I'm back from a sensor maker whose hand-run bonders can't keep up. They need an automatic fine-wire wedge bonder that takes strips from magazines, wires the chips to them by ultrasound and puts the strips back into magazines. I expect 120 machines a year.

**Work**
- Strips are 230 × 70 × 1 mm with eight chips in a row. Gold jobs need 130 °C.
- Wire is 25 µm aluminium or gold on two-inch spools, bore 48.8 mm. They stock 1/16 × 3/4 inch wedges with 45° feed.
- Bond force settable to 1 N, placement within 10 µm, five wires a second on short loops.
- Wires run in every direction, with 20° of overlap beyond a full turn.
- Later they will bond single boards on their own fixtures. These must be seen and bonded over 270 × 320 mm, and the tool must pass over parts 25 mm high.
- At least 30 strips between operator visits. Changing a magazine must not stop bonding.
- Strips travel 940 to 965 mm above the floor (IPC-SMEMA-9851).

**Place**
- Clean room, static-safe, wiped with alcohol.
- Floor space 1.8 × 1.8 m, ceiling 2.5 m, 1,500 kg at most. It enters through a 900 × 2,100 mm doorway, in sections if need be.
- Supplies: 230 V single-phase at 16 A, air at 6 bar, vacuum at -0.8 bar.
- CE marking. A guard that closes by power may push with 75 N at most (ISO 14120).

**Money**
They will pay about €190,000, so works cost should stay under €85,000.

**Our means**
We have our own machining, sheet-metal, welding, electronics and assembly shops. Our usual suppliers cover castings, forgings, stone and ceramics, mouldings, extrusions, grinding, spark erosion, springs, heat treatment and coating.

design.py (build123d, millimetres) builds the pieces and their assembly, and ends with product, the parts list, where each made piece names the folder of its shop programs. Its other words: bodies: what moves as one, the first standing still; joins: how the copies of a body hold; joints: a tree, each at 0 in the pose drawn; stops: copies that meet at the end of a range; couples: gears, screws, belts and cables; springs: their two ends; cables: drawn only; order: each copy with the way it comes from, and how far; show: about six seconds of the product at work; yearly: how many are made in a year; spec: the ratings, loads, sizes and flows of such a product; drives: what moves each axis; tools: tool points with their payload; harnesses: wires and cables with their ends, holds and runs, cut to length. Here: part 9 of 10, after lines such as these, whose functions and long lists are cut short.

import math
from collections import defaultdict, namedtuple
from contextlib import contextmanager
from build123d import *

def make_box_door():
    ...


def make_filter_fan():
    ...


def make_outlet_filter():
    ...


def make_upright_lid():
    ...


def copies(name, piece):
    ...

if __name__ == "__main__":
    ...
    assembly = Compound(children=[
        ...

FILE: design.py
        *copies("Upright lid", make_upright_lid()),  # Upright lid
        *copies("Box door", make_box_door()),  # Box door
        *copies("Filter fan", make_filter_fan()),  # Filter fan
        *copies("Outlet filter", make_outlet_filter()),  # Outlet filter
    ])

product = {
    "name": "Automatic wedge-wedge wire bonder with magazine handlers",
    "yearly": 120,
